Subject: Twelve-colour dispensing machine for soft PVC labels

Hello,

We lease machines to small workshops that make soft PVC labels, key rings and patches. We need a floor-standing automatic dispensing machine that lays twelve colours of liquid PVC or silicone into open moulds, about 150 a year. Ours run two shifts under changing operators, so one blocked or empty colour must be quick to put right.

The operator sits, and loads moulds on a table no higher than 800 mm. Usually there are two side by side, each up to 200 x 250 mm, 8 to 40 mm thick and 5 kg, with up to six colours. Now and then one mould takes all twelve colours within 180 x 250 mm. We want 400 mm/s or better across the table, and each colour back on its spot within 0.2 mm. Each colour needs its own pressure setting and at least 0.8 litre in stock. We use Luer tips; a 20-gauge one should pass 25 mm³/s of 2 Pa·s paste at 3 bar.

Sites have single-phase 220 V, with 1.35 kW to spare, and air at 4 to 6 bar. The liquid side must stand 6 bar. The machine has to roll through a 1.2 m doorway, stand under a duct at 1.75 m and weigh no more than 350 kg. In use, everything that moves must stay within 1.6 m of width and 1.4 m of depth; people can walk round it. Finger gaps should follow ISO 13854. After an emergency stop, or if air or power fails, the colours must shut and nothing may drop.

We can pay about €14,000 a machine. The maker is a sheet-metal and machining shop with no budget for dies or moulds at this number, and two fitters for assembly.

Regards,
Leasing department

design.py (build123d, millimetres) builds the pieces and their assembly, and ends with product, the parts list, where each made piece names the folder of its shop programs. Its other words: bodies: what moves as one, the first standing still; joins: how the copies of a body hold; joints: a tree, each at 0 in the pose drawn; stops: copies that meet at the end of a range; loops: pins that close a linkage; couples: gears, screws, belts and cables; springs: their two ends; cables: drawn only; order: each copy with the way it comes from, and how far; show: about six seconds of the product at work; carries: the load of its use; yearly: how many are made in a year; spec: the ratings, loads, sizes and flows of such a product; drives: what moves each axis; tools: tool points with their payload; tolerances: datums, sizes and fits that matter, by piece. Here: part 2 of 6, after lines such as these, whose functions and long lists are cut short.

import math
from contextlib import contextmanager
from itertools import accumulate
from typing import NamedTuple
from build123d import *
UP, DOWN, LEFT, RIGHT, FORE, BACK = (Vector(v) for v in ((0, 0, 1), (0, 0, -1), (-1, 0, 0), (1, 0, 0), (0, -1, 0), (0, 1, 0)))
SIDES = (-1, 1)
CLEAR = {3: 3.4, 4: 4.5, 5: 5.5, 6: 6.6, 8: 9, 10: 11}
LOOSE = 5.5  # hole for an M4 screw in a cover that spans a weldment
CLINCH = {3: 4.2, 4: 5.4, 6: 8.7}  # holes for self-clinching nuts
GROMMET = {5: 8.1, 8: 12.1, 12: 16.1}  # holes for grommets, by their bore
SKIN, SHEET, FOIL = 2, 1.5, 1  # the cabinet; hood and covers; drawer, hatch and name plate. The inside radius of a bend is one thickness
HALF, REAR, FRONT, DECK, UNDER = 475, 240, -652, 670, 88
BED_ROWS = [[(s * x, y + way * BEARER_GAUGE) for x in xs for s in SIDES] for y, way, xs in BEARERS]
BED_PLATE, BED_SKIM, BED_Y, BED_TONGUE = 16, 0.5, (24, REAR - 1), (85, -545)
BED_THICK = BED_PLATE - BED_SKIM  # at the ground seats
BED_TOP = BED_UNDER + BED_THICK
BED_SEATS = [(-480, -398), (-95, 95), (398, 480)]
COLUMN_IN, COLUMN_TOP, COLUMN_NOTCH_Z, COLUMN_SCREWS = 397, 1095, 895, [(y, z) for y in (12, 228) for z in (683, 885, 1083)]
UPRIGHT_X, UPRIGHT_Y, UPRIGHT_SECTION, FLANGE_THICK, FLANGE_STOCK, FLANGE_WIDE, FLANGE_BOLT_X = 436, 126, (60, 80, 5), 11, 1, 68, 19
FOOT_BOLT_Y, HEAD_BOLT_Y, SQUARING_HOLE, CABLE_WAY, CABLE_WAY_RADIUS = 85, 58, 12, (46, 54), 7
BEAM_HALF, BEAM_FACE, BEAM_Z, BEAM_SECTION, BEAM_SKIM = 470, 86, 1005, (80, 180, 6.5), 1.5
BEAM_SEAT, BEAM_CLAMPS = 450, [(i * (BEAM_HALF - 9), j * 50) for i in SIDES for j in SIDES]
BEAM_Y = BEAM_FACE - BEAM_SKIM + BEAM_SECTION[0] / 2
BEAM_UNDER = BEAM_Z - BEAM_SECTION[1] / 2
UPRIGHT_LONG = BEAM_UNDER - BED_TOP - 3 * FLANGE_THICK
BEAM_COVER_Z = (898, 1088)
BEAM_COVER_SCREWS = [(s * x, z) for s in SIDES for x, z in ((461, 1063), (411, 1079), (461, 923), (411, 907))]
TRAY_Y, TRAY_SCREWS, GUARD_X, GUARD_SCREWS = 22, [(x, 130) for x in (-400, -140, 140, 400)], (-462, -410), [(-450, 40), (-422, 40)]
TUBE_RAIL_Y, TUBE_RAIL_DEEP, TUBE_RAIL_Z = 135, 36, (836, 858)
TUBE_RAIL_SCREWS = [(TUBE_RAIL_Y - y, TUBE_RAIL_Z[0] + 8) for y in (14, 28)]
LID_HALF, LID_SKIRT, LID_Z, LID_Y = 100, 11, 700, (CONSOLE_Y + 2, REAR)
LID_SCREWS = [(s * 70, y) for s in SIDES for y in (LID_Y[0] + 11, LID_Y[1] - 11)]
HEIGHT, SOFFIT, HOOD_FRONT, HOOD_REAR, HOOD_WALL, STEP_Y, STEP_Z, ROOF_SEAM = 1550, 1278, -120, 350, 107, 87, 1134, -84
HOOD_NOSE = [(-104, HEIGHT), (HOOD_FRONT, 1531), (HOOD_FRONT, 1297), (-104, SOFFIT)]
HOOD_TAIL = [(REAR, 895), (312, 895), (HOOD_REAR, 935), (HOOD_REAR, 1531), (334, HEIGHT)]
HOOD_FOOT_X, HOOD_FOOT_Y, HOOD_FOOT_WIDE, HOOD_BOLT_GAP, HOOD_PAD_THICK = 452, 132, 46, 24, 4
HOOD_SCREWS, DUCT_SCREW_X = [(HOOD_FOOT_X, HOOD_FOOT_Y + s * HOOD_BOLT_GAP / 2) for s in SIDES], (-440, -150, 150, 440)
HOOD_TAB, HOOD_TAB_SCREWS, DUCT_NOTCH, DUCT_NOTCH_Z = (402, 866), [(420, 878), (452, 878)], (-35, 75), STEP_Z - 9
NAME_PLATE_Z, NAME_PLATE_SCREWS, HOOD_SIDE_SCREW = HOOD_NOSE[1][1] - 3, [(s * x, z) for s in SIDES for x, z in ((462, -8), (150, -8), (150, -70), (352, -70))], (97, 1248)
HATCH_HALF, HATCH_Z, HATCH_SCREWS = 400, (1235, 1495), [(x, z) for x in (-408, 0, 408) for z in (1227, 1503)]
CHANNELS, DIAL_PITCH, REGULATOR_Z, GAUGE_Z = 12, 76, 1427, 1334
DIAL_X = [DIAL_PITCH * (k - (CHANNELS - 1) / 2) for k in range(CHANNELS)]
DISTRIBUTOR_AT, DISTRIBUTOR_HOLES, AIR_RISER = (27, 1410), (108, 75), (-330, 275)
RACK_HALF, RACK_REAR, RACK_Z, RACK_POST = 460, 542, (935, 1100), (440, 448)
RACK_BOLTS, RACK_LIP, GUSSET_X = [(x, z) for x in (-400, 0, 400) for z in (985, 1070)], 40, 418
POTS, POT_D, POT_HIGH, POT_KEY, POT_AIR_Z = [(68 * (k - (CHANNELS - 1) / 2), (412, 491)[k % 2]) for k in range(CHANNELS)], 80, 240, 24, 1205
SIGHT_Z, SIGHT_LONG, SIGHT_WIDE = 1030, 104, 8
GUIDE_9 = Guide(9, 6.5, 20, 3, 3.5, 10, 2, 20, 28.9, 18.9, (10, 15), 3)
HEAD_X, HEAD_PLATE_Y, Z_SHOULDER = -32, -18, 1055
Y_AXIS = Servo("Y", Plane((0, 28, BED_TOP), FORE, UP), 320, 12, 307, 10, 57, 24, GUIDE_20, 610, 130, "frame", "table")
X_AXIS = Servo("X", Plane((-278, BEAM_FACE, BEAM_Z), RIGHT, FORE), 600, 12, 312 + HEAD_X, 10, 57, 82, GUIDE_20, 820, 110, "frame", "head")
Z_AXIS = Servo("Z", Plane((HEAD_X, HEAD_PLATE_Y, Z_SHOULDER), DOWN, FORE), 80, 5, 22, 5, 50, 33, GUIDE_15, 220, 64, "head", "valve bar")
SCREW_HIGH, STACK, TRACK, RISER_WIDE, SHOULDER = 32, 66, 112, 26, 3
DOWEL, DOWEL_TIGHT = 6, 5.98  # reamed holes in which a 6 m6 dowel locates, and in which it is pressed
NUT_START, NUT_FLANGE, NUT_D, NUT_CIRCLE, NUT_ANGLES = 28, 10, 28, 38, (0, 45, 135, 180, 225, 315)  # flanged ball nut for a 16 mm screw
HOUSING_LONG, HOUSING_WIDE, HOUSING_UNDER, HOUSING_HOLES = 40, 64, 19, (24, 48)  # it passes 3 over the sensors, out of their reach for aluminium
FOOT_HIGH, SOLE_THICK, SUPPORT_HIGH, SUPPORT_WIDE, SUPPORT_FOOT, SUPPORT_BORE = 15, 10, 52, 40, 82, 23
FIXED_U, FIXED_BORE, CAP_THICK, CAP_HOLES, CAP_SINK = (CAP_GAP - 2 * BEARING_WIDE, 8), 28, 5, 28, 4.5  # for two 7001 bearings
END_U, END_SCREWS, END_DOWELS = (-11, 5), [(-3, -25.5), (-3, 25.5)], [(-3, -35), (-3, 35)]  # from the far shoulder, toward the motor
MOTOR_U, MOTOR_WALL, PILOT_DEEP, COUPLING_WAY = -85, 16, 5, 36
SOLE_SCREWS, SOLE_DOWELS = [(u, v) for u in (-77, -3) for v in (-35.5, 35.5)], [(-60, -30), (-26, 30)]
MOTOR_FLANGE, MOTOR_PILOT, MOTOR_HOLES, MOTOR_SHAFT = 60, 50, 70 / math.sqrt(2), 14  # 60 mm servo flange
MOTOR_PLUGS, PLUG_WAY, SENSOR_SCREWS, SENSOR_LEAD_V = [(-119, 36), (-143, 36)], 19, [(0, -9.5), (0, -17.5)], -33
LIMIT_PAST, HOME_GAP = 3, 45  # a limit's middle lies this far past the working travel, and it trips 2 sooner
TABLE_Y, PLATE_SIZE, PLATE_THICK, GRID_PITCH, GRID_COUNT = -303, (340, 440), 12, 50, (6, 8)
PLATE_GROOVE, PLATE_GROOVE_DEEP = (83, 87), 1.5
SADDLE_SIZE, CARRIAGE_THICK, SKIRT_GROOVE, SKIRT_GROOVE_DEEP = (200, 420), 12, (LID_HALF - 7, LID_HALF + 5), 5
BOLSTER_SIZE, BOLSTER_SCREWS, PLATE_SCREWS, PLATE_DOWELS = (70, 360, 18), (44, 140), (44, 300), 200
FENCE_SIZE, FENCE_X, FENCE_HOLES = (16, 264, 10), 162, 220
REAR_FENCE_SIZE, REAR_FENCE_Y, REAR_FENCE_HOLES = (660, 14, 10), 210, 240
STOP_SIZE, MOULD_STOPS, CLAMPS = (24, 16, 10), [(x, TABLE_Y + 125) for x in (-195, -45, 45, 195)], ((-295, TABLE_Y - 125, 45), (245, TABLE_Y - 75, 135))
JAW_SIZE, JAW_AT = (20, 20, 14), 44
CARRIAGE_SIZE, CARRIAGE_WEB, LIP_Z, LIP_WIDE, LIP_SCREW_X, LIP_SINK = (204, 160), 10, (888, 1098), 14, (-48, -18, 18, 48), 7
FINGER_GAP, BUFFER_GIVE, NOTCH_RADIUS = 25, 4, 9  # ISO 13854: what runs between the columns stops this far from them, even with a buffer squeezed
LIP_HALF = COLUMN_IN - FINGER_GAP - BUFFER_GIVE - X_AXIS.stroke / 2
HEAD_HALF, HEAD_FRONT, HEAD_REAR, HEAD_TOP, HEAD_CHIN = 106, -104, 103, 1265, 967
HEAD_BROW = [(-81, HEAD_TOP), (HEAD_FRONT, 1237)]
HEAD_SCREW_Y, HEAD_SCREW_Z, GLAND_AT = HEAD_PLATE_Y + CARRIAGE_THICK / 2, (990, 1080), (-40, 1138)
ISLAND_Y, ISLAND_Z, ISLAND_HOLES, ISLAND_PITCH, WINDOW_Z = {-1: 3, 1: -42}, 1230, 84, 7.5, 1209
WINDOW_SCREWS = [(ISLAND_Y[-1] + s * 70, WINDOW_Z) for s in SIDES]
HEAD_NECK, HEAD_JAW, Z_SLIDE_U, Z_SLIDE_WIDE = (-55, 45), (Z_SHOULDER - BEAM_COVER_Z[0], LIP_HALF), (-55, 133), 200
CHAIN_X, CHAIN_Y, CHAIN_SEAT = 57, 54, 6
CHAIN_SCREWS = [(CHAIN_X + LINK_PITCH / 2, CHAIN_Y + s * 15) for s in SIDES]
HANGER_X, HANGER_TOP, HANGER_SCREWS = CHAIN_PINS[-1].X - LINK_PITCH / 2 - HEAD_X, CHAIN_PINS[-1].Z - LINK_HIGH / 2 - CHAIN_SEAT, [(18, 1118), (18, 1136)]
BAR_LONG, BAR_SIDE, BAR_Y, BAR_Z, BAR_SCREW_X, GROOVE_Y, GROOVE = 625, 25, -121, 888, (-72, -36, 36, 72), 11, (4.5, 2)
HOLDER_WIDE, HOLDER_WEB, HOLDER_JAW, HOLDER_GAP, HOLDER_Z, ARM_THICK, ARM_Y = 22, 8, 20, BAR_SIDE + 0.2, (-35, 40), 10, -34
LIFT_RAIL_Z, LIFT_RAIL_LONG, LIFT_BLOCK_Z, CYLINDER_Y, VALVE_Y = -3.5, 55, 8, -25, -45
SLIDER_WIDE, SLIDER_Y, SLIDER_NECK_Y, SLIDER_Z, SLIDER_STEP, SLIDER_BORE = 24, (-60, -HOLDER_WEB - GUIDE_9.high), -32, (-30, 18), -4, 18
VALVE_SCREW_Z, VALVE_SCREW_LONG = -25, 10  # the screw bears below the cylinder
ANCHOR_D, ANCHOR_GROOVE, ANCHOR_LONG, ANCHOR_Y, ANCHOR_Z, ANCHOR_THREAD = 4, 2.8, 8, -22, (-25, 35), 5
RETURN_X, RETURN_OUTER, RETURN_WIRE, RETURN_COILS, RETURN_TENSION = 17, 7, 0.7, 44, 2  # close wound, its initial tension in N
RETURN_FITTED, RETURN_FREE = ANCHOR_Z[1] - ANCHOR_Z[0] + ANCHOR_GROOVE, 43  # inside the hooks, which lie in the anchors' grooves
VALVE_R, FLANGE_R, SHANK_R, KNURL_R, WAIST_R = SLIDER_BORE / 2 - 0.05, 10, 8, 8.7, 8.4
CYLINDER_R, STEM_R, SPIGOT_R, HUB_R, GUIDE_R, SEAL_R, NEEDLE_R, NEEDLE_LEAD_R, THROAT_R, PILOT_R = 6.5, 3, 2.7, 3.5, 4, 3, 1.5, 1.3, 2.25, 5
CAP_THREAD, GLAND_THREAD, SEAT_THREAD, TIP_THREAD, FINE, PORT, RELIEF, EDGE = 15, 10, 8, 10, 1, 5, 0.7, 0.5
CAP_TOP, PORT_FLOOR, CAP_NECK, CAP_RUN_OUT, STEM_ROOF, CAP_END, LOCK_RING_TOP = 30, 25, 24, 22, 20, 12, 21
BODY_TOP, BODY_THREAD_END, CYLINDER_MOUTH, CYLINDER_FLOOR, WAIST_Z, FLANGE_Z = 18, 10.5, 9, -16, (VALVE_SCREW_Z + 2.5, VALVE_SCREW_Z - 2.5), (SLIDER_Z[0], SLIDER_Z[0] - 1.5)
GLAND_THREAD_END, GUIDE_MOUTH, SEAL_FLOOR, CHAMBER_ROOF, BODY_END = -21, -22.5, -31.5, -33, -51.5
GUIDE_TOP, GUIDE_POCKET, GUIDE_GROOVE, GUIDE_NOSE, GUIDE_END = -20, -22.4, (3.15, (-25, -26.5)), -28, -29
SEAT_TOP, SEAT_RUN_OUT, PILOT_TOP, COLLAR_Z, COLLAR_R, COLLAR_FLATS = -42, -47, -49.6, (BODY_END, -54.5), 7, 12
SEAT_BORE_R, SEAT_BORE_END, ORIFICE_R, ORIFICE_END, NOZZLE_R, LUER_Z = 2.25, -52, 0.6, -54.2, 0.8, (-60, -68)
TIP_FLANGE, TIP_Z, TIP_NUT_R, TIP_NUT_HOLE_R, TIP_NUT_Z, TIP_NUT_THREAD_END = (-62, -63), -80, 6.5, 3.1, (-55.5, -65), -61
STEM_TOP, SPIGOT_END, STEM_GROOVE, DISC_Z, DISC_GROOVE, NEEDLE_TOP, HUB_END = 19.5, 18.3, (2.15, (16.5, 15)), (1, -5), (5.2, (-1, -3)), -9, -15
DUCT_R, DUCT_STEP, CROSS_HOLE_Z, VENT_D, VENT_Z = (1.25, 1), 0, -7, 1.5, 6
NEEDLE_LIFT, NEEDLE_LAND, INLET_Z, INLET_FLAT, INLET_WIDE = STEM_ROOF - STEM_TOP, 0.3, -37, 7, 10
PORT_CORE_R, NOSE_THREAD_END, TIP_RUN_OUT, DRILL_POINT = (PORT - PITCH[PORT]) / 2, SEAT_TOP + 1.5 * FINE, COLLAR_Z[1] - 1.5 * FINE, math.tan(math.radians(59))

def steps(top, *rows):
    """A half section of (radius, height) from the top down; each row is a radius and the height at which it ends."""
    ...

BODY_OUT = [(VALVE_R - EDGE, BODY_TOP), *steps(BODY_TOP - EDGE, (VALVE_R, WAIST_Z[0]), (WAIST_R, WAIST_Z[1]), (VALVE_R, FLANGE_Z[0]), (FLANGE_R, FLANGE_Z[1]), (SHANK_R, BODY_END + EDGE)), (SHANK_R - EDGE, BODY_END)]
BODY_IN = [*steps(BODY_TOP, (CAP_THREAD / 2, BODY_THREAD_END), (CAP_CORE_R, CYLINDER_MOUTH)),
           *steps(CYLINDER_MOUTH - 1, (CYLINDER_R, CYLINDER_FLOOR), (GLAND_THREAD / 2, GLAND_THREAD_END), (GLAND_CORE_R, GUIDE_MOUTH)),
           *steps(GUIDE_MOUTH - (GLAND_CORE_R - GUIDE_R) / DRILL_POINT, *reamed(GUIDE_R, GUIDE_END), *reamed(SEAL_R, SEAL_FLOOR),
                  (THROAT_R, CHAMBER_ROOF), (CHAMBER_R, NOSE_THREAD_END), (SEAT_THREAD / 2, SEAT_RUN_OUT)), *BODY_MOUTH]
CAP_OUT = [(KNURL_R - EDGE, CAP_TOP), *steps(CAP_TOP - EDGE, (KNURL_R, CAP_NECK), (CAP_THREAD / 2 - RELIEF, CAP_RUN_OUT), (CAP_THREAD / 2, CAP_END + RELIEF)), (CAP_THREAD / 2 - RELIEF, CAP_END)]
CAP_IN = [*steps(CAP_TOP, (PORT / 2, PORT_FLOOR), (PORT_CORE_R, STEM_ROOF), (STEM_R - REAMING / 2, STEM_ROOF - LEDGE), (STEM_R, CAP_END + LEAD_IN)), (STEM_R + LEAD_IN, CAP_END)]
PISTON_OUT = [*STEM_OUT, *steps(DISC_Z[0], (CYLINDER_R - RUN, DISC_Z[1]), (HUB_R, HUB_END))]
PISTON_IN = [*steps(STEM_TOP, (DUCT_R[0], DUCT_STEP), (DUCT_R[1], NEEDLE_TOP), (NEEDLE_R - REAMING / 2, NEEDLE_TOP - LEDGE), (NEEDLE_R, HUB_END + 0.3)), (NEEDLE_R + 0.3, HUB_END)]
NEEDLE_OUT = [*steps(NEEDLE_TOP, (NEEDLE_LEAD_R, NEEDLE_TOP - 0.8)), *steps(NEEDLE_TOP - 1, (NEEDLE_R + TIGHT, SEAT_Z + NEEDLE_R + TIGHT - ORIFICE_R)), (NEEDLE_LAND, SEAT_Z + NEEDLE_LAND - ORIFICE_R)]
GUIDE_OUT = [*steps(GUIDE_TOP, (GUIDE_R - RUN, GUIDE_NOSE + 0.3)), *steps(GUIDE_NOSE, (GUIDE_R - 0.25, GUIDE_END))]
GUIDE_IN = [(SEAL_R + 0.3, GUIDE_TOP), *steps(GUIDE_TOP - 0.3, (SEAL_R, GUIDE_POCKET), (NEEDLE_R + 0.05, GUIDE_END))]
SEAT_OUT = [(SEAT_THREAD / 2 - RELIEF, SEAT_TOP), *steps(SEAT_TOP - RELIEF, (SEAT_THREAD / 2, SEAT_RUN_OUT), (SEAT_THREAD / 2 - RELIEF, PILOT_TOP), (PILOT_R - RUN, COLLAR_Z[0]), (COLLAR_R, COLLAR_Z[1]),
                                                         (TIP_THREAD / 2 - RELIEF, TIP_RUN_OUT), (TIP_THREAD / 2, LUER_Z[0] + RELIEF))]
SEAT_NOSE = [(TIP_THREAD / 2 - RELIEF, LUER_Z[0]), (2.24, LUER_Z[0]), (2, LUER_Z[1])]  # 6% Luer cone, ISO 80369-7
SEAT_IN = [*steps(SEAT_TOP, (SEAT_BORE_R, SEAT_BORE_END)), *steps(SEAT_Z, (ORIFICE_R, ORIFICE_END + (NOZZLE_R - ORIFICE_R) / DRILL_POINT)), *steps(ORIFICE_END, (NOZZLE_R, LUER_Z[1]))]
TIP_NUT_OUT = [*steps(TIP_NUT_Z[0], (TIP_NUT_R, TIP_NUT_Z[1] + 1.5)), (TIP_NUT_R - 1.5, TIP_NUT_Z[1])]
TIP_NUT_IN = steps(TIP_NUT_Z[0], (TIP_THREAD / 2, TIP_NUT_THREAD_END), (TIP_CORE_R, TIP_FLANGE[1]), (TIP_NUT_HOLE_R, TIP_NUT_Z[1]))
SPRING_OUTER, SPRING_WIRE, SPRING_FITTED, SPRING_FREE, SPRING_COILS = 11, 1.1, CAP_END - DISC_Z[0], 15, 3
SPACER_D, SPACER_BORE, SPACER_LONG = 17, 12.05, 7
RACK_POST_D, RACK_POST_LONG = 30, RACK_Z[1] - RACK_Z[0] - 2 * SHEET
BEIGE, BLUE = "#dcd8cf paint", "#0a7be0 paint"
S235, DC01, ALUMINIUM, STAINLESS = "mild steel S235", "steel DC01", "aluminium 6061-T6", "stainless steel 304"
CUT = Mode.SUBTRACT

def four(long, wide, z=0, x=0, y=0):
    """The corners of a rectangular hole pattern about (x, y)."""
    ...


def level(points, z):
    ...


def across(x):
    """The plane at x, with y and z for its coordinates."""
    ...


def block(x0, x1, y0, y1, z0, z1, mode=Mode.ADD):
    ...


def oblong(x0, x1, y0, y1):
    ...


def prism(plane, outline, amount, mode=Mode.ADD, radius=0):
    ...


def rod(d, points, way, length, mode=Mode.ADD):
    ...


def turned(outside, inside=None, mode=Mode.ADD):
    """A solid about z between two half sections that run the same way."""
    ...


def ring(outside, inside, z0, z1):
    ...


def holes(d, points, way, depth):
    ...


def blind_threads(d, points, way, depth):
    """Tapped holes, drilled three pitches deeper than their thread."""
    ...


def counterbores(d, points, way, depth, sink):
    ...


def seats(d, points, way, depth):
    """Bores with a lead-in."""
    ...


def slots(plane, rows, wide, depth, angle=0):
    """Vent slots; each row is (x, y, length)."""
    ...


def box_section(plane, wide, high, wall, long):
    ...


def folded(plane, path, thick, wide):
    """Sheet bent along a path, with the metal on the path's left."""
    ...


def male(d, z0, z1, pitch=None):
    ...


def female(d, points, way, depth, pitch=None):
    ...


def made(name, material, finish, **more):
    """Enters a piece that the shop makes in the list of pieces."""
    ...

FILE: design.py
# ---------------------------------------------------------------- servo axes


def rail_holes(guide, long):
    count = int((long - 2 * guide.screw - 4) // guide.pitch) + 1
    return [guide.pitch * (k - (count - 1) / 2) for k in range(count)]


def riser_dowels(axis):
    return [s * (rail_holes(axis.guide, axis.rail_long)[-1] - axis.guide.pitch / 2) for s in SIDES]


def carriage_u(axis, pose):
    """Where the middle of the carriage stands along its axis."""
    return NUT_START + HOUSING_LONG / 2 + pose - axis.nut_offset


def along_rails(axis, offsets, z=0):
    return [(carriage_u(axis, axis.stroke / 2) + u, s * TRACK / 2, z) for u in offsets for s in SIDES]


def sensor_u(axis):
    """Near limit, home and far limit: each senses the nut's steel flange. From full speed, the rated force stops X in 8 and Z in 3."""
    near = NUT_START - NUT_FLANGE + axis.overrun - LIMIT_PAST
    return [near, near + HOME_GAP, NUT_START + axis.overrun + axis.travel + LIMIT_PAST]


def far_end(axis, points):
    return [(axis.thread - u, v) for u, v in points]


def axis_seat(axis, plane, thick):
    """Every hole that an axis needs in its base."""

    def spots(points):
        return [plane.from_local_coords(point) for point in points]

    way = -plane.z_dir
    holes(axis.guide.screw, spots(along_rails(axis, rail_holes(axis.guide, axis.rail_long))), way, thick)
    seats(DOWEL_TIGHT, spots(along_rails(axis, riser_dowels(axis)) + SOLE_DOWELS + far_end(axis, END_DOWELS)), way, thick)
    holes(5, spots(SOLE_SCREWS + far_end(axis, END_SCREWS)), way, thick)
    holes(3, spots([(u + du, v) for u in sensor_u(axis) for du, v in SENSOR_SCREWS]), way, thick)
    if axis is not Z_AXIS:
        holes(PLUG_WAY, spots([(u, v - 3) for u, v in MOTOR_PLUGS]), way, thick)
        holes(13, spots([(u, SENSOR_LEAD_V) for u in sensor_u(axis)]), way, thick)


def block_screws(axis, z):
    return [point for x, y, _ in four(axis.block_gap, TRACK) for point in four(*axis.guide.holes, z, x, y)]


def block_grip(axis):
    """Metal under the head of a 10 mm screw that stops 1 short of its hole's floor in the block."""
    return 11 - axis.guide.deep


def carriage_holes(axis, thick):
    counterbores(axis.guide.screw, block_screws(axis, thick), DOWN, thick, thick - block_grip(axis))
    counterbores(5, four(*HOUSING_HOLES, thick, axis.nut_offset), DOWN, thick, thick - 5)


def cable_way(x, y, z, depth, size=CABLE_WAY):
    prism(Plane.XY.offset(z), oblong(x - size[0] / 2, x + size[0] / 2, y - size[1] / 2, y + size[1] / 2), depth, CUT, CABLE_WAY_RADIUS)


def flange_dowels(reach, z, x=0, y=0):
    return [(x, y + s * reach, z) for s in SIDES]


@made("Bed", S235, BEIGE)
def make_bed():
    half = [BED_TONGUE, (BED_TONGUE[0], BED_Y[0]), (BEAM_HALF, BED_Y[0]), (BEAM_HALF, BED_Y[1])]
    top = Plane.XY.offset(BED_SKIM)
    with BuildPart() as bed:
        prism(top, half + [(-x, y) for x, y in half[::-1]], -BED_PLATE, radius=8)
        for span in BED_SEATS:
            block(*span, FRONT, REAR, 0, BED_SKIM, CUT)
        axis_seat(Y_AXIS, Y_AXIS.plane.offset(-BED_TOP), BED_THICK)
        holes(10, [point for row in BED_ROWS for point in level(row, BED_SKIM)], DOWN, BED_PLATE)
        for s in SIDES:
            prism(top, oblong(s * 110, s * 380, 80, 182), -BED_PLATE, CUT, 20)
            holes(10, four(2 * FLANGE_BOLT_X, 2 * FOOT_BOLT_Y, 0, s * UPRIGHT_X, UPRIGHT_Y), DOWN, BED_THICK)
            seats(DOWEL_TIGHT, flange_dowels(FOOT_BOLT_Y, 0, s * UPRIGHT_X, UPRIGHT_Y), DOWN, BED_THICK)
            cable_way(s * UPRIGHT_X, UPRIGHT_Y, 0, -BED_THICK)
    return bed.part


def bridge_flange(reach, bolt_hole, dowel_hole, dowel_ends):
    """Its face at z = 0 is milled, and its holes are made, after welding."""
    prism(Plane.XY, oblong(-FLANGE_WIDE / 2, FLANGE_WIDE / 2, -reach - 15, reach + 15), FLANGE_THICK, radius=4)
    holes(bolt_hole, four(2 * FLANGE_BOLT_X, 2 * reach), UP, FLANGE_THICK)
    cable_way(0, 0, 0, FLANGE_THICK)
    seats(dowel_hole, [(0, s * reach, 0) for s in dowel_ends], UP, FLANGE_THICK)


@made("Upright foot", S235, BEIGE)
def make_upright_foot():
    with BuildPart() as foot:
        bridge_flange(FOOT_BOLT_Y, CLEAR[10], DOWEL, SIDES)
    return foot.part


@made("Upright", S235, BEIGE)
def make_upright():
    with BuildPart() as upright:
        box_section(Plane.XY, *UPRIGHT_SECTION, UPRIGHT_LONG)
    return upright.part


@made("Upright head", S235, BEIGE)
def make_upright_head():
    with BuildPart() as head:
        bridge_flange(HEAD_BOLT_Y, 10, DOWEL_TIGHT, [1])
    return head.part


@made("Beam foot", S235, BEIGE)
def make_beam_foot():
    with BuildPart() as foot:
        bridge_flange(HEAD_BOLT_Y, SQUARING_HOLE, DOWEL, [-1])
    return foot.part


@made("Beam", S235, BEIGE)
def make_beam():
    wall = BEAM_SECTION[2]
    with BuildPart() as beam:
        box_section(Plane((-BEAM_HALF, BEAM_Y, BEAM_Z), BACK, RIGHT), *BEAM_SECTION, 2 * BEAM_HALF)
        block(-BEAM_SEAT, BEAM_SEAT, 0, BEAM_FACE, BEAM_UNDER, COLUMN_TOP, CUT)
        holes(CLEAR[6], [(x, 0, BEAM_Z + z) for x, z in BEAM_CLAMPS], BACK, REAR)  # it is screwed down by these for milling
        axis_seat(X_AXIS, X_AXIS.plane, wall)
        for s in SIDES:
            cable_way(s * UPRIGHT_X, UPRIGHT_Y, BEAM_UNDER, 2 * wall)
        cable_way(0, UPRIGHT_Y, COLUMN_TOP, -wall, CABLE_WAY[::-1])
        holes(6, [(s * x, y, COLUMN_TOP) for x, y in HOOD_SCREWS for s in SIDES], DOWN, wall)
        holes(4, level(TRAY_SCREWS, COLUMN_TOP), DOWN, wall)
    return beam.part


def riser(axis):
    """A rail's seat, with a shoulder for the rail to lie against."""
    high, half = STACK - axis.guide.high, axis.rail_long / 2
    block(-half, half, -RISER_WIDE / 2, RISER_WIDE / 2, 0, high)
    block(-half, half, axis.guide.size / 2, RISER_WIDE / 2, high, high + SHOULDER)
    holes(CLEAR[axis.guide.screw], [(u, 0, 0) for u in rail_holes(axis.guide, axis.rail_long)], UP, high)
    seats(DOWEL, [(u, 0, 0) for u in riser_dowels(axis)], UP, high)


@made("X riser", ALUMINIUM, "aluminium")
def make_x_riser():
    with BuildPart() as bar:
        riser(X_AXIS)
    return bar.part


@made("Y riser", ALUMINIUM, "aluminium")
def make_y_riser():
    with BuildPart() as bar:
        riser(Y_AXIS)
    return bar.part


@made("Z riser", ALUMINIUM, "aluminium")
def make_z_riser():
    with BuildPart() as bar:
        riser(Z_AXIS)
    return bar.part


def round_screw(u, pitch):
    """A square hole pattern about the ball screw."""
    return [(u, y, z) for y, z, _ in four(pitch, pitch, y=SCREW_HIGH)]


@made("Drive housing", ALUMINIUM, "aluminium")
def make_drive_housing():
    """The motor's pilot and the bearings' seat are bored in line in one piece."""
    half, top, motor_screws = MOTOR_FLANGE / 2, SCREW_HIGH + MOTOR_FLANGE / 2, round_screw(MOTOR_U, MOTOR_HOLES)
    with BuildPart() as housing:
        block(MOTOR_U, FIXED_U[1], -SUPPORT_FOOT / 2, SUPPORT_FOOT / 2, 0, SOLE_THICK)
        block(MOTOR_U, MOTOR_U + MOTOR_WALL, -half, half, 0, top)
        block(*FIXED_U, -half, half, 0, top)
        seats(MOTOR_PILOT, [(MOTOR_U, 0, SCREW_HIGH)], RIGHT, PILOT_DEEP)
        holes(COUPLING_WAY, [(MOTOR_U, 0, SCREW_HIGH)], RIGHT, MOTOR_WALL)
        seats(FIXED_BORE, [(FIXED_U[0], 0, SCREW_HIGH)], RIGHT, -FIXED_U[0])
        holes(SUPPORT_BORE, [(0, 0, SCREW_HIGH)], RIGHT, FIXED_U[1])
        holes(5, motor_screws[1::2], RIGHT, MOTOR_WALL)
        blind_threads(5, motor_screws[::2], RIGHT, MOTOR_WALL - 2)
        counterbores(4, round_screw(FIXED_U[1], CAP_HOLES), LEFT, FIXED_U[1] - FIXED_U[0], CAP_SINK)
        holes(CLEAR[5], level(SOLE_SCREWS, 0), UP, SOLE_THICK)
        seats(DOWEL, level(SOLE_DOWELS, 0), UP, SOLE_THICK)
    return housing.part


@made("Bearing cap", S235, "blackened steel")
def make_bearing_cap():
    with BuildPart() as cap:
        prism(Plane.XY, oblong(-SUPPORT_WIDE / 2, SUPPORT_WIDE / 2, -SUPPORT_WIDE / 2, SUPPORT_WIDE / 2), CAP_THICK, radius=3)
        holes(SUPPORT_BORE, [(0, 0, 0)], UP, CAP_THICK)
        holes(4, four(CAP_HOLES, CAP_HOLES), UP, CAP_THICK)
    return cap.part


@made("Bearing spacer", "free-cutting steel 11SMnPb30", "blackened steel")
def make_bearing_spacer():
    with BuildPart() as spacer:
        ring(SPACER_D, SPACER_BORE, 0, SPACER_LONG)
    return spacer.part


@made("End support", S235, "blackened steel")
def make_end_support():
    with BuildPart() as support:
        block(*END_U, -SUPPORT_FOOT / 2, SUPPORT_FOOT / 2, 0, FOOT_HIGH)
        block(*END_U, -SUPPORT_WIDE / 2, SUPPORT_WIDE / 2, 0, SUPPORT_HIGH)
        holes(CLEAR[5], level(END_SCREWS, 0), UP, FOOT_HIGH)
        seats(DOWEL, level(END_DOWELS, 0), UP, FOOT_HIGH)
        seats(26, [(END_U[0], 0, SCREW_HIGH)], RIGHT, 1 - END_U[0])  # the 6000 bearing floats in it
        holes(SUPPORT_BORE, [(0, 0, SCREW_HIGH)], RIGHT, END_U[1])
    return support.part


def nut_screws(z):
    return [(NUT_CIRCLE / 2 * math.cos(math.radians(a)), NUT_CIRCLE / 2 * math.sin(math.radians(a)), z) for a in NUT_ANGLES]


@made("Nut housing", ALUMINIUM, "aluminium")
def make_nut_housing():
    top = STACK - SCREW_HIGH
    with BuildPart() as housing:
        block(-HOUSING_WIDE / 2, HOUSING_WIDE / 2, -HOUSING_UNDER, top, 0, HOUSING_LONG)
        seats(NUT_D, [(0, 0, 0)], UP, HOUSING_LONG)
        blind_threads(5, nut_screws(0), UP, 12)
        blind_threads(5, [(v, top, u) for u, v, _ in four(*HOUSING_HOLES, x=HOUSING_LONG / 2)], FORE, 13)
    return housing.part


SKIRT_GROOVES = [(-SADDLE_SIZE[0] / 2, SADDLE_SIZE[0] / 2, s * SKIRT_GROOVE[0], s * SKIRT_GROOVE[1], CARRIAGE_THICK - SKIRT_GROOVE_DEEP, CARRIAGE_THICK) for s in SIDES]


@made("Saddle", ALUMINIUM, "black anodised aluminium")
def make_saddle():
    long, wide = SADDLE_SIZE
    with BuildPart() as saddle:
        block(-long / 2, long / 2, -wide / 2, wide / 2, 0, CARRIAGE_THICK)
        carriage_holes(Y_AXIS, CARRIAGE_THICK)
        for groove in SKIRT_GROOVES:  # the lid's skirts hang in these
            block(*groove, CUT)
        holes(6, [point for s in SIDES for point in four(*BOLSTER_SCREWS[::-1], y=s * PLATE_SIZE[0] / 2)], UP, CARRIAGE_THICK)
    return saddle.part


@made("X carriage", ALUMINIUM, "black anodised aluminium")
def make_x_carriage():
    """It runs behind the beam cover; two narrow lips reach out above and below it."""
    (u, v), lips, high = (size / 2 for size in CARRIAGE_SIZE), [z - BEAM_Z for z in LIP_Z], BEAM_FACE - STACK - HEAD_PLATE_Y - CARRIAGE_THICK
    half = [(LIP_HALF, lips[0] - LIP_WIDE / 2), (LIP_HALF, -v), (u, -v), (u, v), (LIP_HALF, v), (LIP_HALF, lips[1] + LIP_WIDE / 2)]
    with BuildPart() as carriage:
        prism(Plane.XY, half + [(-x, y) for x, y in half[::-1]], high, radius=NOTCH_RADIUS)
        block(-u, u, lips[0] + LIP_WIDE / 2, lips[1] - LIP_WIDE / 2, CARRIAGE_WEB, high, CUT)
        carriage_holes(X_AXIS, CARRIAGE_WEB)
        blind_threads(6, [(x, y, high) for x in LIP_SCREW_X for y in lips], DOWN, 15)
        seats(DOWEL_TIGHT, [(0, y, high) for y in lips], DOWN, high)
    return carriage.part


@made("Head plate", ALUMINIUM, "aluminium")
def make_head_plate():
    """The base of the Z axis; x points down from the screw's shoulder."""
    lips = [Z_SHOULDER - z for z in LIP_Z]
    half = [(Z_AXIS.thread - END_U[0], HEAD_JAW[1]), HEAD_JAW, (HEAD_JAW[0], HEAD_HALF), (HEAD_NECK[0], HEAD_HALF), HEAD_NECK, (MOTOR_U - 5, HEAD_NECK[1])]
    with BuildPart() as plate:
        prism(Plane.XY, half + [(u, -v) for u, v in half[::-1]], -CARRIAGE_THICK, radius=NOTCH_RADIUS)
        axis_seat(Z_AXIS, Plane.XY, CARRIAGE_THICK)
        counterbores(6, [(u, x, 0) for x in LIP_SCREW_X for u in lips], DOWN, CARRIAGE_THICK, LIP_SINK)
        seats(DOWEL, [(u, 0, 0) for u in lips], DOWN, CARRIAGE_THICK)
        holes(4, [(Z_SHOULDER - z, x, 0) for x, z in HANGER_SCREWS], DOWN, CARRIAGE_THICK)
        for s in SIDES:
            blind_threads(4, [(Z_SHOULDER - z, s * HEAD_HALF, -CARRIAGE_THICK / 2) for z in HEAD_SCREW_Z], FORE * s, 9)
    return plate.part


@made("Z slide", ALUMINIUM, "aluminium")
def make_z_slide():
    bar_u = Z_SHOULDER - carriage_u(Z_AXIS, Z_AXIS.pose) - BAR_Z - BAR_SIDE / 2
    with BuildPart() as slide:
        block(*Z_SLIDE_U, -Z_SLIDE_WIDE / 2, Z_SLIDE_WIDE / 2, 0, CARRIAGE_THICK)
        carriage_holes(Z_AXIS, CARRIAGE_THICK)
        holes(6, [(bar_u, x, 0) for x in BAR_SCREW_X], UP, CARRIAGE_THICK)
    return slide.part


# ---------------------------------------------------------------- table


def bar_of(size):
    Box(*size, align=(Align.CENTER, Align.CENTER, Align.MIN))


@made("Bolster", ALUMINIUM, "black anodised aluminium")
def make_bolster():
    high = BOLSTER_SIZE[2]
    with BuildPart() as bolster:
        bar_of(BOLSTER_SIZE)
        counterbores(6, four(*BOLSTER_SCREWS, high), DOWN, high, 7)
        holes(6, four(*PLATE_SCREWS, high), DOWN, high)
        seats(DOWEL_TIGHT, flange_dowels(PLATE_DOWELS / 2, high), DOWN, high)
    return bolster.part


PLATE_GROOVES = [(s * PLATE_GROOVE[0], s * PLATE_GROOVE[1], -PLATE_SIZE[1] / 2, PLATE_SIZE[1] / 2, PLATE_THICK - PLATE_GROOVE_DEEP, PLATE_THICK) for s in SIDES]


@made("Mould plate", ALUMINIUM, "aluminium")
def make_mould_plate():
    """Stops and clamps go anywhere on its grid, and the fences unscrew: a mould that takes all twelve colours is set in the table's middle."""
    with BuildPart() as plate:
        bar_of((*PLATE_SIZE, PLATE_THICK))
        fillet(plate.edges().filter_by(Axis.Z), 3)
        for groove in PLATE_GROOVES:
            block(*groove, CUT)
        with GridLocations(GRID_PITCH, GRID_PITCH, *GRID_COUNT):
            Hole(3)
        counterbores(6, four(*PLATE_SCREWS, PLATE_THICK), DOWN, PLATE_THICK, 7)
        seats(DOWEL, flange_dowels(PLATE_DOWELS / 2, PLATE_THICK), DOWN, PLATE_THICK)
        holes(4, [point for s in SIDES for point in ((FENCE_X, s * FENCE_HOLES / 2, 0), (s * REAR_FENCE_HOLES / 2, REAR_FENCE_Y, 0))], UP, PLATE_THICK)
    return plate.part


@made("Side fence", S235, "blackened steel")
def make_side_fence():
    with BuildPart() as fence:
        bar_of(FENCE_SIZE)
        counterbores(4, [(0, s * FENCE_HOLES / 2, FENCE_SIZE[2]) for s in SIDES], DOWN, FENCE_SIZE[2], 5)
    return fence.part


REAR_FENCE_X = [(i * PLATE_SIZE[0] + j * REAR_FENCE_HOLES) / 2 for i in SIDES for j in SIDES]


@made("Rear fence", ALUMINIUM, "aluminium")
def make_rear_fence():
    with BuildPart() as fence:
        bar_of(REAR_FENCE_SIZE)
        counterbores(4, [(x, 0, REAR_FENCE_SIZE[2]) for x in REAR_FENCE_X], DOWN, REAR_FENCE_SIZE[2], 5)
    return fence.part


@made("Mould stop", S235, "grey steel")
def make_mould_stop():
    with BuildPart() as stop:
        bar_of(STOP_SIZE)
        counterbores(6, [(0, 0, STOP_SIZE[2])], DOWN, STOP_SIZE[2], 5)
    return stop.part


@made("Clamp jaw", ALUMINIUM, "aluminium")
def make_clamp_jaw():
    """Its notch takes the corner of a mould."""
    long, wide, high = JAW_SIZE
    with BuildPart() as jaw:
        with BuildSketch(Plane.XY.offset(-high / 2)) as plan:
            Polygon((0, -wide / 2), (long, -wide / 2), (long, -7), (long - 7, 0), (long, 7), (long, wide / 2), (0, wide / 2), align=None)
            fillet(plan.vertices().sort_by_distance((long - 7, 0))[0], 3.5)
        extrude(amount=high)
        blind_threads(4, [(0, 0, 0)], RIGHT, 8)
    return jaw.part


@made("Lid end", DC01, BEIGE)
def make_lid_end():
    half, high = LID_HALF - 2 * SKIN - 0.5, LID_Z - DECK
    with BuildPart() as end:
        folded(across(-half), [(17, high), (0, high), (0, 0)], SKIN, 2 * half)
        holes(CLINCH[4], [(x, y - LID_Y[0], high) for x, y in LID_SCREWS if y < 0], DOWN, SKIN)
    return end.part


@made("Y lid", DC01, BLUE)
def make_y_lid():
    """Unscrewed, it slides out to the rear under the mould plates."""
    with BuildPart() as lid:
        folded(Plane.XZ.offset(-LID_Y[1]), [(LID_HALF, -LID_SKIRT), (LID_HALF, SKIN), (-LID_HALF, SKIN), (-LID_HALF, -LID_SKIRT)], SKIN, LID_Y[1] - LID_Y[0])
        holes(LOOSE, level(LID_SCREWS, 0), UP, SKIN)
    return lid.part


# ---------------------------------------------------------------- bridge covers


def column():
    """The left column: open to the outside under its panel, and notched for the beam."""
    out, lip = SHEET - HALF, 18
    folded(Plane.XY.offset(DECK), [(out, lip), (out, 0), (-COLUMN_IN, 0), (-COLUMN_IN, REAR), (out, REAR), (out, REAR - lip)], SKIN, COLUMN_TOP - DECK)
    block(-COLUMN_IN - 3 * SKIN, -COLUMN_IN, 0, 172, COLUMN_NOTCH_Z, COLUMN_TOP, CUT)
    block(-448, -COLUMN_IN, 0, SKIN, BEAM_Z - 45, BEAM_Z + 45, CUT)  # lets a driver reach the end support
    holes(CLINCH[4], [(out, y, z) for y, z in COLUMN_SCREWS], RIGHT, SKIN)
    holes(CLINCH[4], [(x, 0, z) for x, z in BEAM_COVER_SCREWS if x < 0], BACK, SKIN)
    holes(CLINCH[4], [(-COLUMN_IN, y, z) for y, z in TUBE_RAIL_SCREWS], LEFT, SKIN)
    holes(CLINCH[6], [(-x, REAR, z) for x, z in HOOD_TAB_SCREWS], FORE, SKIN)


@made("Left column", DC01, BEIGE)
def make_left_column():
    with BuildPart() as housing:
        column()
    return housing.part


@made("Right column", DC01, BEIGE)
def make_right_column():
    with BuildPart() as housing:
        column()
        mirror(about=Plane.YZ, mode=Mode.REPLACE)
    return housing.part


@made("Column panel", DC01, BLUE)
def make_column_panel():
    """Its vents form a diamond."""
    vents = [(REAR / 2 + s * (31 - 2.5 * abs(k)), 885 + 19 * k, 38 - 3 * abs(k)) for k in range(-9, 10) for s in SIDES]
    with BuildPart() as panel:
        prism(Plane.YZ, oblong(0, REAR, DECK + 0.5, COLUMN_TOP - 0.5), SHEET, radius=1)
        slots(Plane.YZ, vents, 4, SHEET)
        holes(CLEAR[4], [(0, y, z) for y, z in COLUMN_SCREWS], RIGHT, SHEET)
    return panel.part


@made("Beam cover", DC01, BLUE)
def make_beam_cover():
    """With the head at its left end, it swings forward at the right and is drawn out that way."""
    (low, high), half = BEAM_COVER_Z, COLUMN_IN - 3
    with BuildPart() as cover:
        folded(across(-half), [(8, high), (-SHEET, high), (-SHEET, low), (8, low)], SHEET, 2 * half)
        block(-HALF, HALF, -SHEET, 0, low + 3 * SHEET, high - 3 * SHEET)
        for s in SIDES:
            block(s * (half + SHEET), s * HALF, -SHEET, 0, low, high)
        holes(LOOSE, [(x, 0, z) for x, z in BEAM_COVER_SCREWS], FORE, SHEET)
    return cover.part


@made("Chain tray", DC01, BEIGE)
def make_chain_tray():
    half = HALF - 11
    with BuildPart() as tray:
        folded(across(-half), [(154, SHEET), (TRAY_Y, SHEET), (TRAY_Y, -8)], SHEET, 2 * half)
        for s in SIDES:
            block(s * 432, s * half, 100, 154, 0, SHEET, CUT)  # for the hood's feet
        holes(CLEAR[4], level(TRAY_SCREWS, 0), UP, SHEET)
        holes(CLINCH[3], level(GUARD_SCREWS + CHAIN_SCREWS, 0), UP, SHEET)
        cable_way(0, UPRIGHT_Y, 0, SHEET, CABLE_WAY[::-1])
    return tray.part


@made("Tray guard", DC01, BLUE)
def make_tray_guard():
    with BuildPart() as guard:
        folded(across(GUARD_X[0]), [(TRAY_Y, 39), (TRAY_Y, 0), (TRAY_Y + 28, 0)], SHEET, GUARD_X[1] - GUARD_X[0])
        holes(CLEAR[3], level(GUARD_SCREWS, 0), UP, SHEET)
    return guard.part


@made("Tube rail", STAINLESS, "stainless steel")
def make_tube_rail():
    """The feed tubes slide along its top as the head travels."""
    (low, high), half = TUBE_RAIL_Z, COLUMN_IN - 3 * SHEET
    with BuildPart() as rail:
        folded(across(-half), [(TUBE_RAIL_Y + TUBE_RAIL_DEEP, low), (TUBE_RAIL_Y + TUBE_RAIL_DEEP, high), (TUBE_RAIL_Y - SHEET, high), (TUBE_RAIL_Y - SHEET, low)], SHEET, 2 * half)
        folded(Plane.XY.offset(low), [(COLUMN_IN, TUBE_RAIL_Y - 36), (COLUMN_IN, TUBE_RAIL_Y), (-COLUMN_IN, TUBE_RAIL_Y), (-COLUMN_IN, TUBE_RAIL_Y - 36)], SHEET, 16)
        holes(CLEAR[4], [(-COLUMN_IN, y, z) for y, z in TUBE_RAIL_SCREWS], RIGHT, 2 * COLUMN_IN)
    return rail.part


# ---------------------------------------------------------------- head


@made("Head cover", DC01, BLUE)
def make_head_cover():
    """With the valve bar at its lowest, it comes off forward, over the valves."""
    with BuildPart() as cover:
        folded(across(-HEAD_HALF), [(HEAD_REAR, HEAD_TOP), *HEAD_BROW, (HEAD_FRONT, HEAD_CHIN)], SHEET, 2 * HEAD_HALF)
    return cover.part


def island_screws(side):
    return [(ISLAND_Y[side] + s * ISLAND_HOLES / 2, ISLAND_Z) for s in SIDES]


def cheek(side, tail):
    """A side of the head cover, with slanted vents and a window on the solenoids' lamps."""
    prism(Plane.YZ, [*HEAD_BROW, (HEAD_FRONT, HEAD_CHIN), (-92, HEAD_CHIN - 12), (-92, 900), (-5, 900), (-5, 1108), (TRAY_Y - 3, 1108), *tail], SHEET, radius=3)
    slots(Plane.YZ, [(-68, 1000 + 15 * k, 60) for k in range(8)], 4, SHEET, -45)
    slots(Plane.YZ, [(ISLAND_Y[side], WINDOW_Z, 100)], 10, SHEET)
    holes(25.3, [(0, *GLAND_AT)], RIGHT, SHEET)
    holes(CLEAR[4], [(0, HEAD_SCREW_Y, z) for z in HEAD_SCREW_Z] + [(0, y, z) for y, z in island_screws(side)], RIGHT, SHEET)


@made("Left cheek", DC01, BLUE)
def make_left_cheek():
    with BuildPart() as plate:
        cheek(-1, [(TRAY_Y - 3, STEP_Z + 6), (HEAD_REAR, STEP_Z + 6), (HEAD_REAR, HEAD_TOP)])
        holes(CLINCH[3], [(0, y, z) for y, z in WINDOW_SCREWS], RIGHT, SHEET)
    return plate.part


@made("Right cheek", DC01, BLUE)
def make_right_cheek():
    """Cut back for the drag chain."""
    with BuildPart() as plate:
        cheek(1, [(TRAY_Y - 3, HEAD_TOP)])
    return plate.part


@made("Chain hanger", DC01, "zinc steel")
def make_chain_hanger():
    y, top = HEAD_PLATE_Y + CARRIAGE_THICK, HANGER_TOP
    with BuildPart() as hanger:
        folded(across(-4), [(CHAIN_Y + 26, top), (y, top), (y, HANGER_SCREWS[0][1] - 9)], SKIN, 50)
        block(27, 46, y, y + SKIN, 1100, top - 14, CUT)  # passes the motor's cables
        holes(CLEAR[4], [(x, y, z) for x, z in HANGER_SCREWS], BACK, SKIN)
        holes(CLINCH[3], [(HANGER_X, v, top) for _, v in CHAIN_SCREWS], DOWN, SKIN)
    return hanger.part


@made("Valve bar", ALUMINIUM, "aluminium")
def make_valve_bar():
    with BuildPart() as bar:
        block(-BAR_LONG / 2, BAR_LONG / 2, 0, BAR_SIDE, 0, BAR_SIDE)
        block(-BAR_LONG / 2, BAR_LONG / 2, GROOVE_Y - GROOVE[0] / 2, GROOVE_Y + GROOVE[0] / 2, BAR_SIDE - GROOVE[1], BAR_SIDE, CUT)  # takes the holders' screws
        counterbores(6, [(x, 0, BAR_SIDE / 2) for x in BAR_SCREW_X], BACK, BAR_SIDE, 10)
    return bar.part


LIFT_RAIL_SCREW_Z = [LIFT_RAIL_Z + u for u in rail_holes(GUIDE_9, LIFT_RAIL_LONG)]
SLIDER_SCREWS = [(x, z) for z, x, _ in four(*GUIDE_9.holes, x=LIFT_BLOCK_Z)]


@made("Holder", ALUMINIUM, "grey anodised aluminium")
def make_holder():
    half, (low, high) = HOLDER_WIDE / 2, HOLDER_Z
    with BuildPart() as holder:
        block(-half, half, -HOLDER_WEB, HOLDER_JAW, low, high)
        block(-half, half, ARM_Y, 0, high - ARM_THICK, high)
        block(-half, half, 0, HOLDER_JAW, 0, HOLDER_GAP, CUT)
        holes(8, [(0, CYLINDER_Y, high)], DOWN, ARM_THICK)  # M8 x 1 nose of the cylinder
        holes(4, [(0, GROOVE_Y, high)], DOWN, high - BAR_SIDE)
        holes(3, [(0, -HOLDER_WEB, z) for z in LIFT_RAIL_SCREW_Z if z > 0], BACK, HOLDER_WEB)
        blind_threads(3, [(0, -HOLDER_WEB, z) for z in LIFT_RAIL_SCREW_Z if z < 0], BACK, 7)
        blind_threads(3, [(half, ANCHOR_Y, ANCHOR_Z[1])], LEFT, ANCHOR_THREAD)
    return holder.part

@made("Valve slider", ALUMINIUM, "dark grey anodised aluminium", threads=female(4, [(0, CYLINDER_Y, SLIDER_Z[1])], DOWN, 10))
def make_valve_slider():
    """With its screw backed out of the waist, a valve comes out downward with its feed tube on."""
    half = SLIDER_WIDE / 2
    with BuildPart() as slider:
        block(-half, half, *SLIDER_Y, SLIDER_Z[0], SLIDER_STEP)
        block(-half, half, SLIDER_NECK_Y, SLIDER_Y[1], *SLIDER_Z)
        seats(SLIDER_BORE, [(0, VALVE_Y, SLIDER_Z[0])], UP, SLIDER_STEP - SLIDER_Z[0])
        counterbores(3, [(x, SLIDER_NECK_Y, z) for x, z in SLIDER_SCREWS], BACK, SLIDER_Y[1] - SLIDER_NECK_Y, 4.5)
        blind_threads(4, [(0, CYLINDER_Y, SLIDER_Z[1])], DOWN, 10)
        holes(4, [(0, SLIDER_Y[0], VALVE_SCREW_Z)], BACK, VALVE_Y - SLIDER_Y[0])
        blind_threads(3, [(half, ANCHOR_Y, ANCHOR_Z[0])], LEFT, ANCHOR_THREAD)
    return slider.part


BODY_THREADS = [(CAP_THREAD, BODY_TOP, BODY_THREAD_END), (GLAND_THREAD, CYLINDER_FLOOR, GLAND_THREAD_END), (SEAT_THREAD, SEAT_RUN_OUT, NOSE_THREAD_END)]


@made("Valve body", ALUMINIUM, "aluminium", threads=[thread for d, mouth, end in BODY_THREADS for thread in female(d, [(0, 0, mouth)], UP, end - mouth, FINE)])
def make_valve_body():
    with BuildPart() as body:
        turned(BODY_OUT, BODY_IN)
        block(-SHANK_R, SHANK_R, INLET_FLAT, VALVE_R, INLET_Z - INLET_WIDE / 2, INLET_Z + INLET_WIDE / 2, CUT)
        holes(PORT, [(0, INLET_FLAT, INLET_Z)], FORE, INLET_FLAT)
        holes(VENT_D, [(0, VALVE_R, VENT_Z)], FORE, VALVE_R)  # vents the spring's room
    return body.part


@made("Valve cap", ALUMINIUM, "aluminium", threads=[male(CAP_THREAD, CAP_END, CAP_RUN_OUT, FINE)])
def make_valve_cap():
    """The stroke screw: turned down onto the shut needle and half a turn back, it gives 0.5 of lift."""
    with BuildPart() as cap:
        turned(CAP_OUT, CAP_IN)
    return cap.part


@made("Lock ring", "stainless steel 303", "stainless steel", threads=female(CAP_THREAD, [(0, 0, BODY_TOP)], UP, LOCK_RING_TOP - BODY_TOP, FINE))
def make_lock_ring():
    """It locks the cap against the body."""
    with BuildPart() as lock_ring:
        ring(2 * KNURL_R, CAP_THREAD, BODY_TOP, LOCK_RING_TOP)
    return lock_ring.part


@made("Valve seat", "stainless steel 303", "stainless steel", threads=[male(SEAT_THREAD, SEAT_TOP, SEAT_RUN_OUT, FINE), male(TIP_THREAD, LUER_Z[0], TIP_RUN_OUT, FINE)])
def make_valve_seat():
    """Its pilot centres it, and a spanner draws its collar onto the body with 3 N m, so that the tip nut cannot turn it."""
    with BuildPart() as seat:
        turned(SEAT_OUT + SEAT_NOSE, SEAT_IN)
        for s in SIDES:
            block(-COLLAR_R, COLLAR_R, s * COLLAR_FLATS / 2, s * COLLAR_R, *COLLAR_Z, CUT)
    return seat.part


@made("Tip nut", ALUMINIUM, "aluminium", threads=female(TIP_THREAD, [(0, 0, TIP_NUT_Z[0])], DOWN, TIP_NUT_Z[0] - TIP_NUT_THREAD_END, FINE))
def make_tip_nut():
    """It draws the tip onto its cone by the hub's flange."""
    with BuildPart() as nut:
        turned(TIP_NUT_OUT, TIP_NUT_IN)
    return nut.part


def o_ring_groove(r, heights):
    turned(steps(heights[0], (CYLINDER_R, heights[1])), steps(heights[0], (r, heights[1])), CUT)


@made("Valve piston", "brass C360", "brass")
def make_valve_piston():
    """Pilot air comes down its hollow stem and leaves by the cross hole under the disc."""
    with BuildPart() as piston:
        turned(PISTON_OUT, PISTON_IN)
        o_ring_groove(*STEM_GROOVE)
        o_ring_groove(*DISC_GROOVE)
        holes(VENT_D, [(0, CYLINDER_R, CROSS_HOLE_Z)], FORE, 2 * CYLINDER_R)
    return piston.part


@made("Valve needle", "stainless steel 420", "ground steel")
def make_valve_needle():
    with BuildPart() as needle:
        turned(NEEDLE_OUT)
    return needle.part


@made("Needle guide", "brass C360", "brass")
def make_needle_guide():
    """A slip fit under the gland screw: a 4 mm rod through the throat pushes it out with its seals."""
    with BuildPart() as guide:
        turned(GUIDE_OUT, GUIDE_IN)
        o_ring_groove(*GUIDE_GROOVE)
    return guide.part


@made("Valve spring", "spring steel", "bright steel")
def make_valve_spring():
    with BuildPart() as spring:
        rod(SPRING_OUTER, [(0, 0, 0)], UP, SPRING_FITTED)
        holes(SPRING_OUTER - 2 * SPRING_WIRE, [(0, 0, 0)], UP, SPRING_FITTED)
    return spring.part


@made("Lift spring", "spring steel", "bright steel")
def make_lift_spring():
    with BuildPart() as spring:
        ring(RETURN_OUTER, RETURN_OUTER - 2 * RETURN_WIRE, 0, RETURN_FITTED)
    return spring.part


# ---------------------------------------------------------------- hood and rack


def hood_side():
    """The left side, with a lip on its front edge and a foot that bolts to the beam."""
    lip, foot = (COLUMN_TOP + 4, SOFFIT - 2), [HOOD_FOOT_Y + s * HOOD_FOOT_WIDE / 2 for s in SIDES]
    prism(across(-HALF), [*HOOD_TAIL, *HOOD_NOSE, (3 * SHEET, SOFFIT), (3 * SHEET, COLUMN_TOP), (REAR, COLUMN_TOP)], SHEET)
    block(-HALF, 0, foot[0] - SHEET, foot[1] + SHEET, COLUMN_TOP, COLUMN_TOP + 3 * SHEET, CUT)
    folded(Plane.XZ.offset(-foot[1]), [(-HALF, COLUMN_TOP + 20), (-HALF, COLUMN_TOP), (36 - HALF, COLUMN_TOP)], SHEET, foot[1] - foot[0])
    folded(Plane.XY.offset(lip[0]), [(-HALF, 20), (-HALF, 0), (9.5 - HALF, 0)], SHEET, lip[1] - lip[0])
    slots(across(-HALF), [(234, 1192 + 19 * k, 94) for k in range(15)], 5, SHEET)
    holes(CLEAR[6], [(-x, y, COLUMN_TOP) for x, y in HOOD_SCREWS], UP, SHEET)


@made("Left hood side", DC01, BEIGE)
def make_left_hood_side():
    with BuildPart() as side:
        hood_side()
        holes(CLEAR[4], [(-HALF, y, z) for y, z, _ in four(*DISTRIBUTOR_HOLES, 0, *DISTRIBUTOR_AT)], RIGHT, SHEET)
        holes(CLINCH[4], [(-HALF, *HOOD_SIDE_SCREW)], RIGHT, SHEET)
    return side.part


@made("Right hood side", DC01, BEIGE)
def make_right_hood_side():
    with BuildPart() as side:
        hood_side()
        mirror(about=Plane.YZ, mode=Mode.REPLACE)
    return side.part


@made("Hood pad", S235, BEIGE)
def make_hood_pad():
    """Welded on a foot of the hood, it holds that down right up to its bend."""
    with BuildPart() as pad:
        prism(Plane.XY, oblong(-12, HALF - 2 * SHEET - HOOD_FOOT_X, -HOOD_FOOT_WIDE / 2, HOOD_FOOT_WIDE / 2), HOOD_PAD_THICK, radius=2)
        holes(CLEAR[6], [(0, s * HOOD_BOLT_GAP / 2, 0) for s in SIDES], UP, HOOD_PAD_THICK)
    return pad.part


DUCT_SCREWS = [(x, STEP_Y + 9) for x in DUCT_SCREW_X]


@made("Canopy", DC01, BEIGE)
def make_canopy():
    """Instrument face, soffit, and the wall behind the head with its cable duct."""
    half = HALF - SHEET
    with BuildPart() as canopy:
        folded(across(-half), [(ROOF_SEAM, HEIGHT), *HOOD_NOSE, (HOOD_WALL, SOFFIT), (HOOD_WALL, STEP_Z), (STEP_Y, STEP_Z), (STEP_Y, COLUMN_TOP + 4.5)], SHEET, 2 * half)
        holes(30.5, [(x, HOOD_FRONT, REGULATOR_Z) for x in DIAL_X], BACK, SHEET)
        holes(40.5, [(x, HOOD_FRONT, GAUGE_Z) for x in DIAL_X], BACK, SHEET)
        block(*DUCT_NOTCH, STEP_Y, STEP_Y + SHEET, COLUMN_TOP, DUCT_NOTCH_Z, CUT)  # lets the cables out to the chain
        holes(CLINCH[3], level(DUCT_SCREWS, STEP_Z), DOWN, SHEET)
        holes(CLINCH[3], [(x, HOOD_FRONT, NAME_PLATE_Z + z) for x, z in NAME_PLATE_SCREWS], BACK, SHEET)
    return canopy.part


@made("Duct strip", DC01, BLUE)
def make_duct_strip():
    with BuildPart() as strip:
        block(5 - HALF, HALF - 5, STEP_Y, HOOD_WALL - 2, 0, SHEET)
        holes(CLEAR[3], level(DUCT_SCREWS, 0), UP, SHEET)
    return strip.part


@made("Hood back", DC01, BEIGE)
def make_hood_back():
    """Two tabs under the rack are screwed to the columns."""
    half, low = HALF - SHEET, HOOD_TAIL[0][1]
    with BuildPart() as back:
        folded(across(-half), [(REAR + SHEET, HOOD_TAB[1]), (REAR + SHEET, low), *HOOD_TAIL[1:], (ROOF_SEAM, HEIGHT)], SHEET, 2 * half)
        block(-HOOD_TAB[0], HOOD_TAB[0], REAR, REAR + 3 * SHEET, HOOD_TAB[1], low + SHEET, CUT)
        holes(CLEAR[6], [(s * x, REAR, z) for x, z in HOOD_TAB_SCREWS for s in SIDES], BACK, SHEET)
        holes(GROMMET[8], [(s * x, y, HEIGHT) for x, y in HOOD_SCREWS for s in SIDES], DOWN, SHEET)  # let a driver reach the feet
        prism(Plane.XZ.offset(-HOOD_REAR), oblong(-HATCH_HALF, HATCH_HALF, *HATCH_Z), SHEET, CUT, 5)
        holes(CLINCH[3], [(x, HOOD_REAR, z) for x, z in HATCH_SCREWS], FORE, SHEET)
        holes(CLINCH[6], [(x, HOOD_REAR, z) for x, z in RACK_BOLTS], FORE, SHEET)
        holes(GROMMET[5], [(x, HOOD_REAR, POT_AIR_Z) for x, _ in POTS], FORE, SHEET)
        holes(GROMMET[8], [(*AIR_RISER, low)], UP, SHEET)
    return back.part


@made("Hood hatch", DC01, BEIGE)
def make_hood_hatch():
    with BuildPart() as hatch:
        prism(Plane.XZ, oblong(-HATCH_HALF - 16, HATCH_HALF + 16, HATCH_Z[0] - 16, HATCH_Z[1] + 16), -FOIL, radius=4)
        holes(CLEAR[3], [(x, 0, z) for x, z in HATCH_SCREWS], BACK, FOIL)
    return hatch.part


@made("Name plate", STAINLESS, "brushed stainless steel")
def make_name_plate():
    half = [(HALF - 4, 0), (HALF - 4, -15), (356, -78)]
    with BuildPart() as plate:
        prism(Plane.XZ, half + [(-x, z) for x, z in half[::-1]], FOIL, radius=1)
        holes(CLEAR[3], [(x, 0, z) for x, z in NAME_PLATE_SCREWS], FORE, FOIL)
    return plate.part


@made("Rack shelf", DC01, BLUE)
def make_rack_shelf():
    (low, high), half, rear = RACK_Z, RACK_HALF - 2 * SHEET - 0.5, RACK_REAR - SHEET
    with BuildPart() as shelf:
        folded(across(-half), [(HOOD_REAR, high - SHEET), (HOOD_REAR, low), (rear, low), (rear, low + RACK_LIP)], SHEET, 2 * half)
        with BuildSketch(Plane.XY.offset(low)) as keyholes, Locations(*POTS):  # they hold the pots against the turn of their lids
            RegularPolygon(POT_KEY / 2 + 0.25, 6, major_radius=False)
        extrude(keyholes.sketch, SHEET, mode=CUT)
        holes(CLEAR[6], [(s * RACK_POST[0], RACK_POST[1], low) for s in SIDES], UP, SHEET)
        holes(CLEAR[6], [(x, HOOD_REAR, z) for x, z in RACK_BOLTS], BACK, SHEET)
    return shelf.part


@made("Rack gusset", DC01, BLUE)
def make_rack_gusset():
    front, rear, low, high = HOOD_REAR + SHEET, RACK_REAR - 2 * SHEET, RACK_Z[0] + SHEET, RACK_Z[1] - 10
    with BuildPart() as gusset:
        prism(across(-SKIN / 2), [(front, low + 3), (front + 3, low), (rear - 3, low), (rear, low + 3), (rear, RACK_Z[0] + RACK_LIP), (front + 20, high), (front, high)], SKIN)
    return gusset.part


@made("Rack top", DC01, BLUE)
def make_rack_top():
    (low, high), half = RACK_Z, RACK_HALF - 3 * SHEET
    with BuildPart() as top:
        folded(across(-half), [(RACK_REAR, low), (RACK_REAR, high), (HOOD_REAR, high)], SHEET, 2 * half)
        folded(Plane.XY.offset(low), [(RACK_HALF, RACK_REAR - 92), (RACK_HALF, RACK_REAR), (-RACK_HALF, RACK_REAR), (-RACK_HALF, RACK_REAR - 92)], SHEET, high - low - 3 * SHEET)
        holes(POT_D + 1, level(POTS, high), DOWN, SHEET)
        slots(Plane.XZ.offset(-RACK_REAR), [(x, SIGHT_Z, SIGHT_LONG) for x, _ in POTS], SIGHT_WIDE, SHEET, 90)
        holes(CLEAR[6], [(s * RACK_POST[0], RACK_POST[1], high) for s in SIDES], DOWN, SHEET)
    return top.part


@made("Rack post", ALUMINIUM, "polished aluminium")
def make_rack_post():
    with BuildPart() as post:
        rod(RACK_POST_D, [(0, 0, 0)], UP, RACK_POST_LONG)
        blind_threads(6, [(0, 0, 0)], UP, 13)
        blind_threads(6, [(0, 0, RACK_POST_LONG)], DOWN, 13)
    return post.part


# ---------------------------------------------------------------- bought: fasteners

FLATS = {4: 7, 8: 13, 16: 24}
STANDARDS = {"Cap screw": "ISO4762", "Button screw": "ISO7380", "Hex bolt": "ISO4017", "Nut": "ISO4032", "Thin nut": "ISO4035", "Dowel": "ISO2338", "Clinch nut": "CLINCH"}


def shank(d, long):
    tip = min(0.12 * d, 0.6)
    return [(d / 2, 0), (d / 2, tip - long), (d / 2 - tip, -long)]
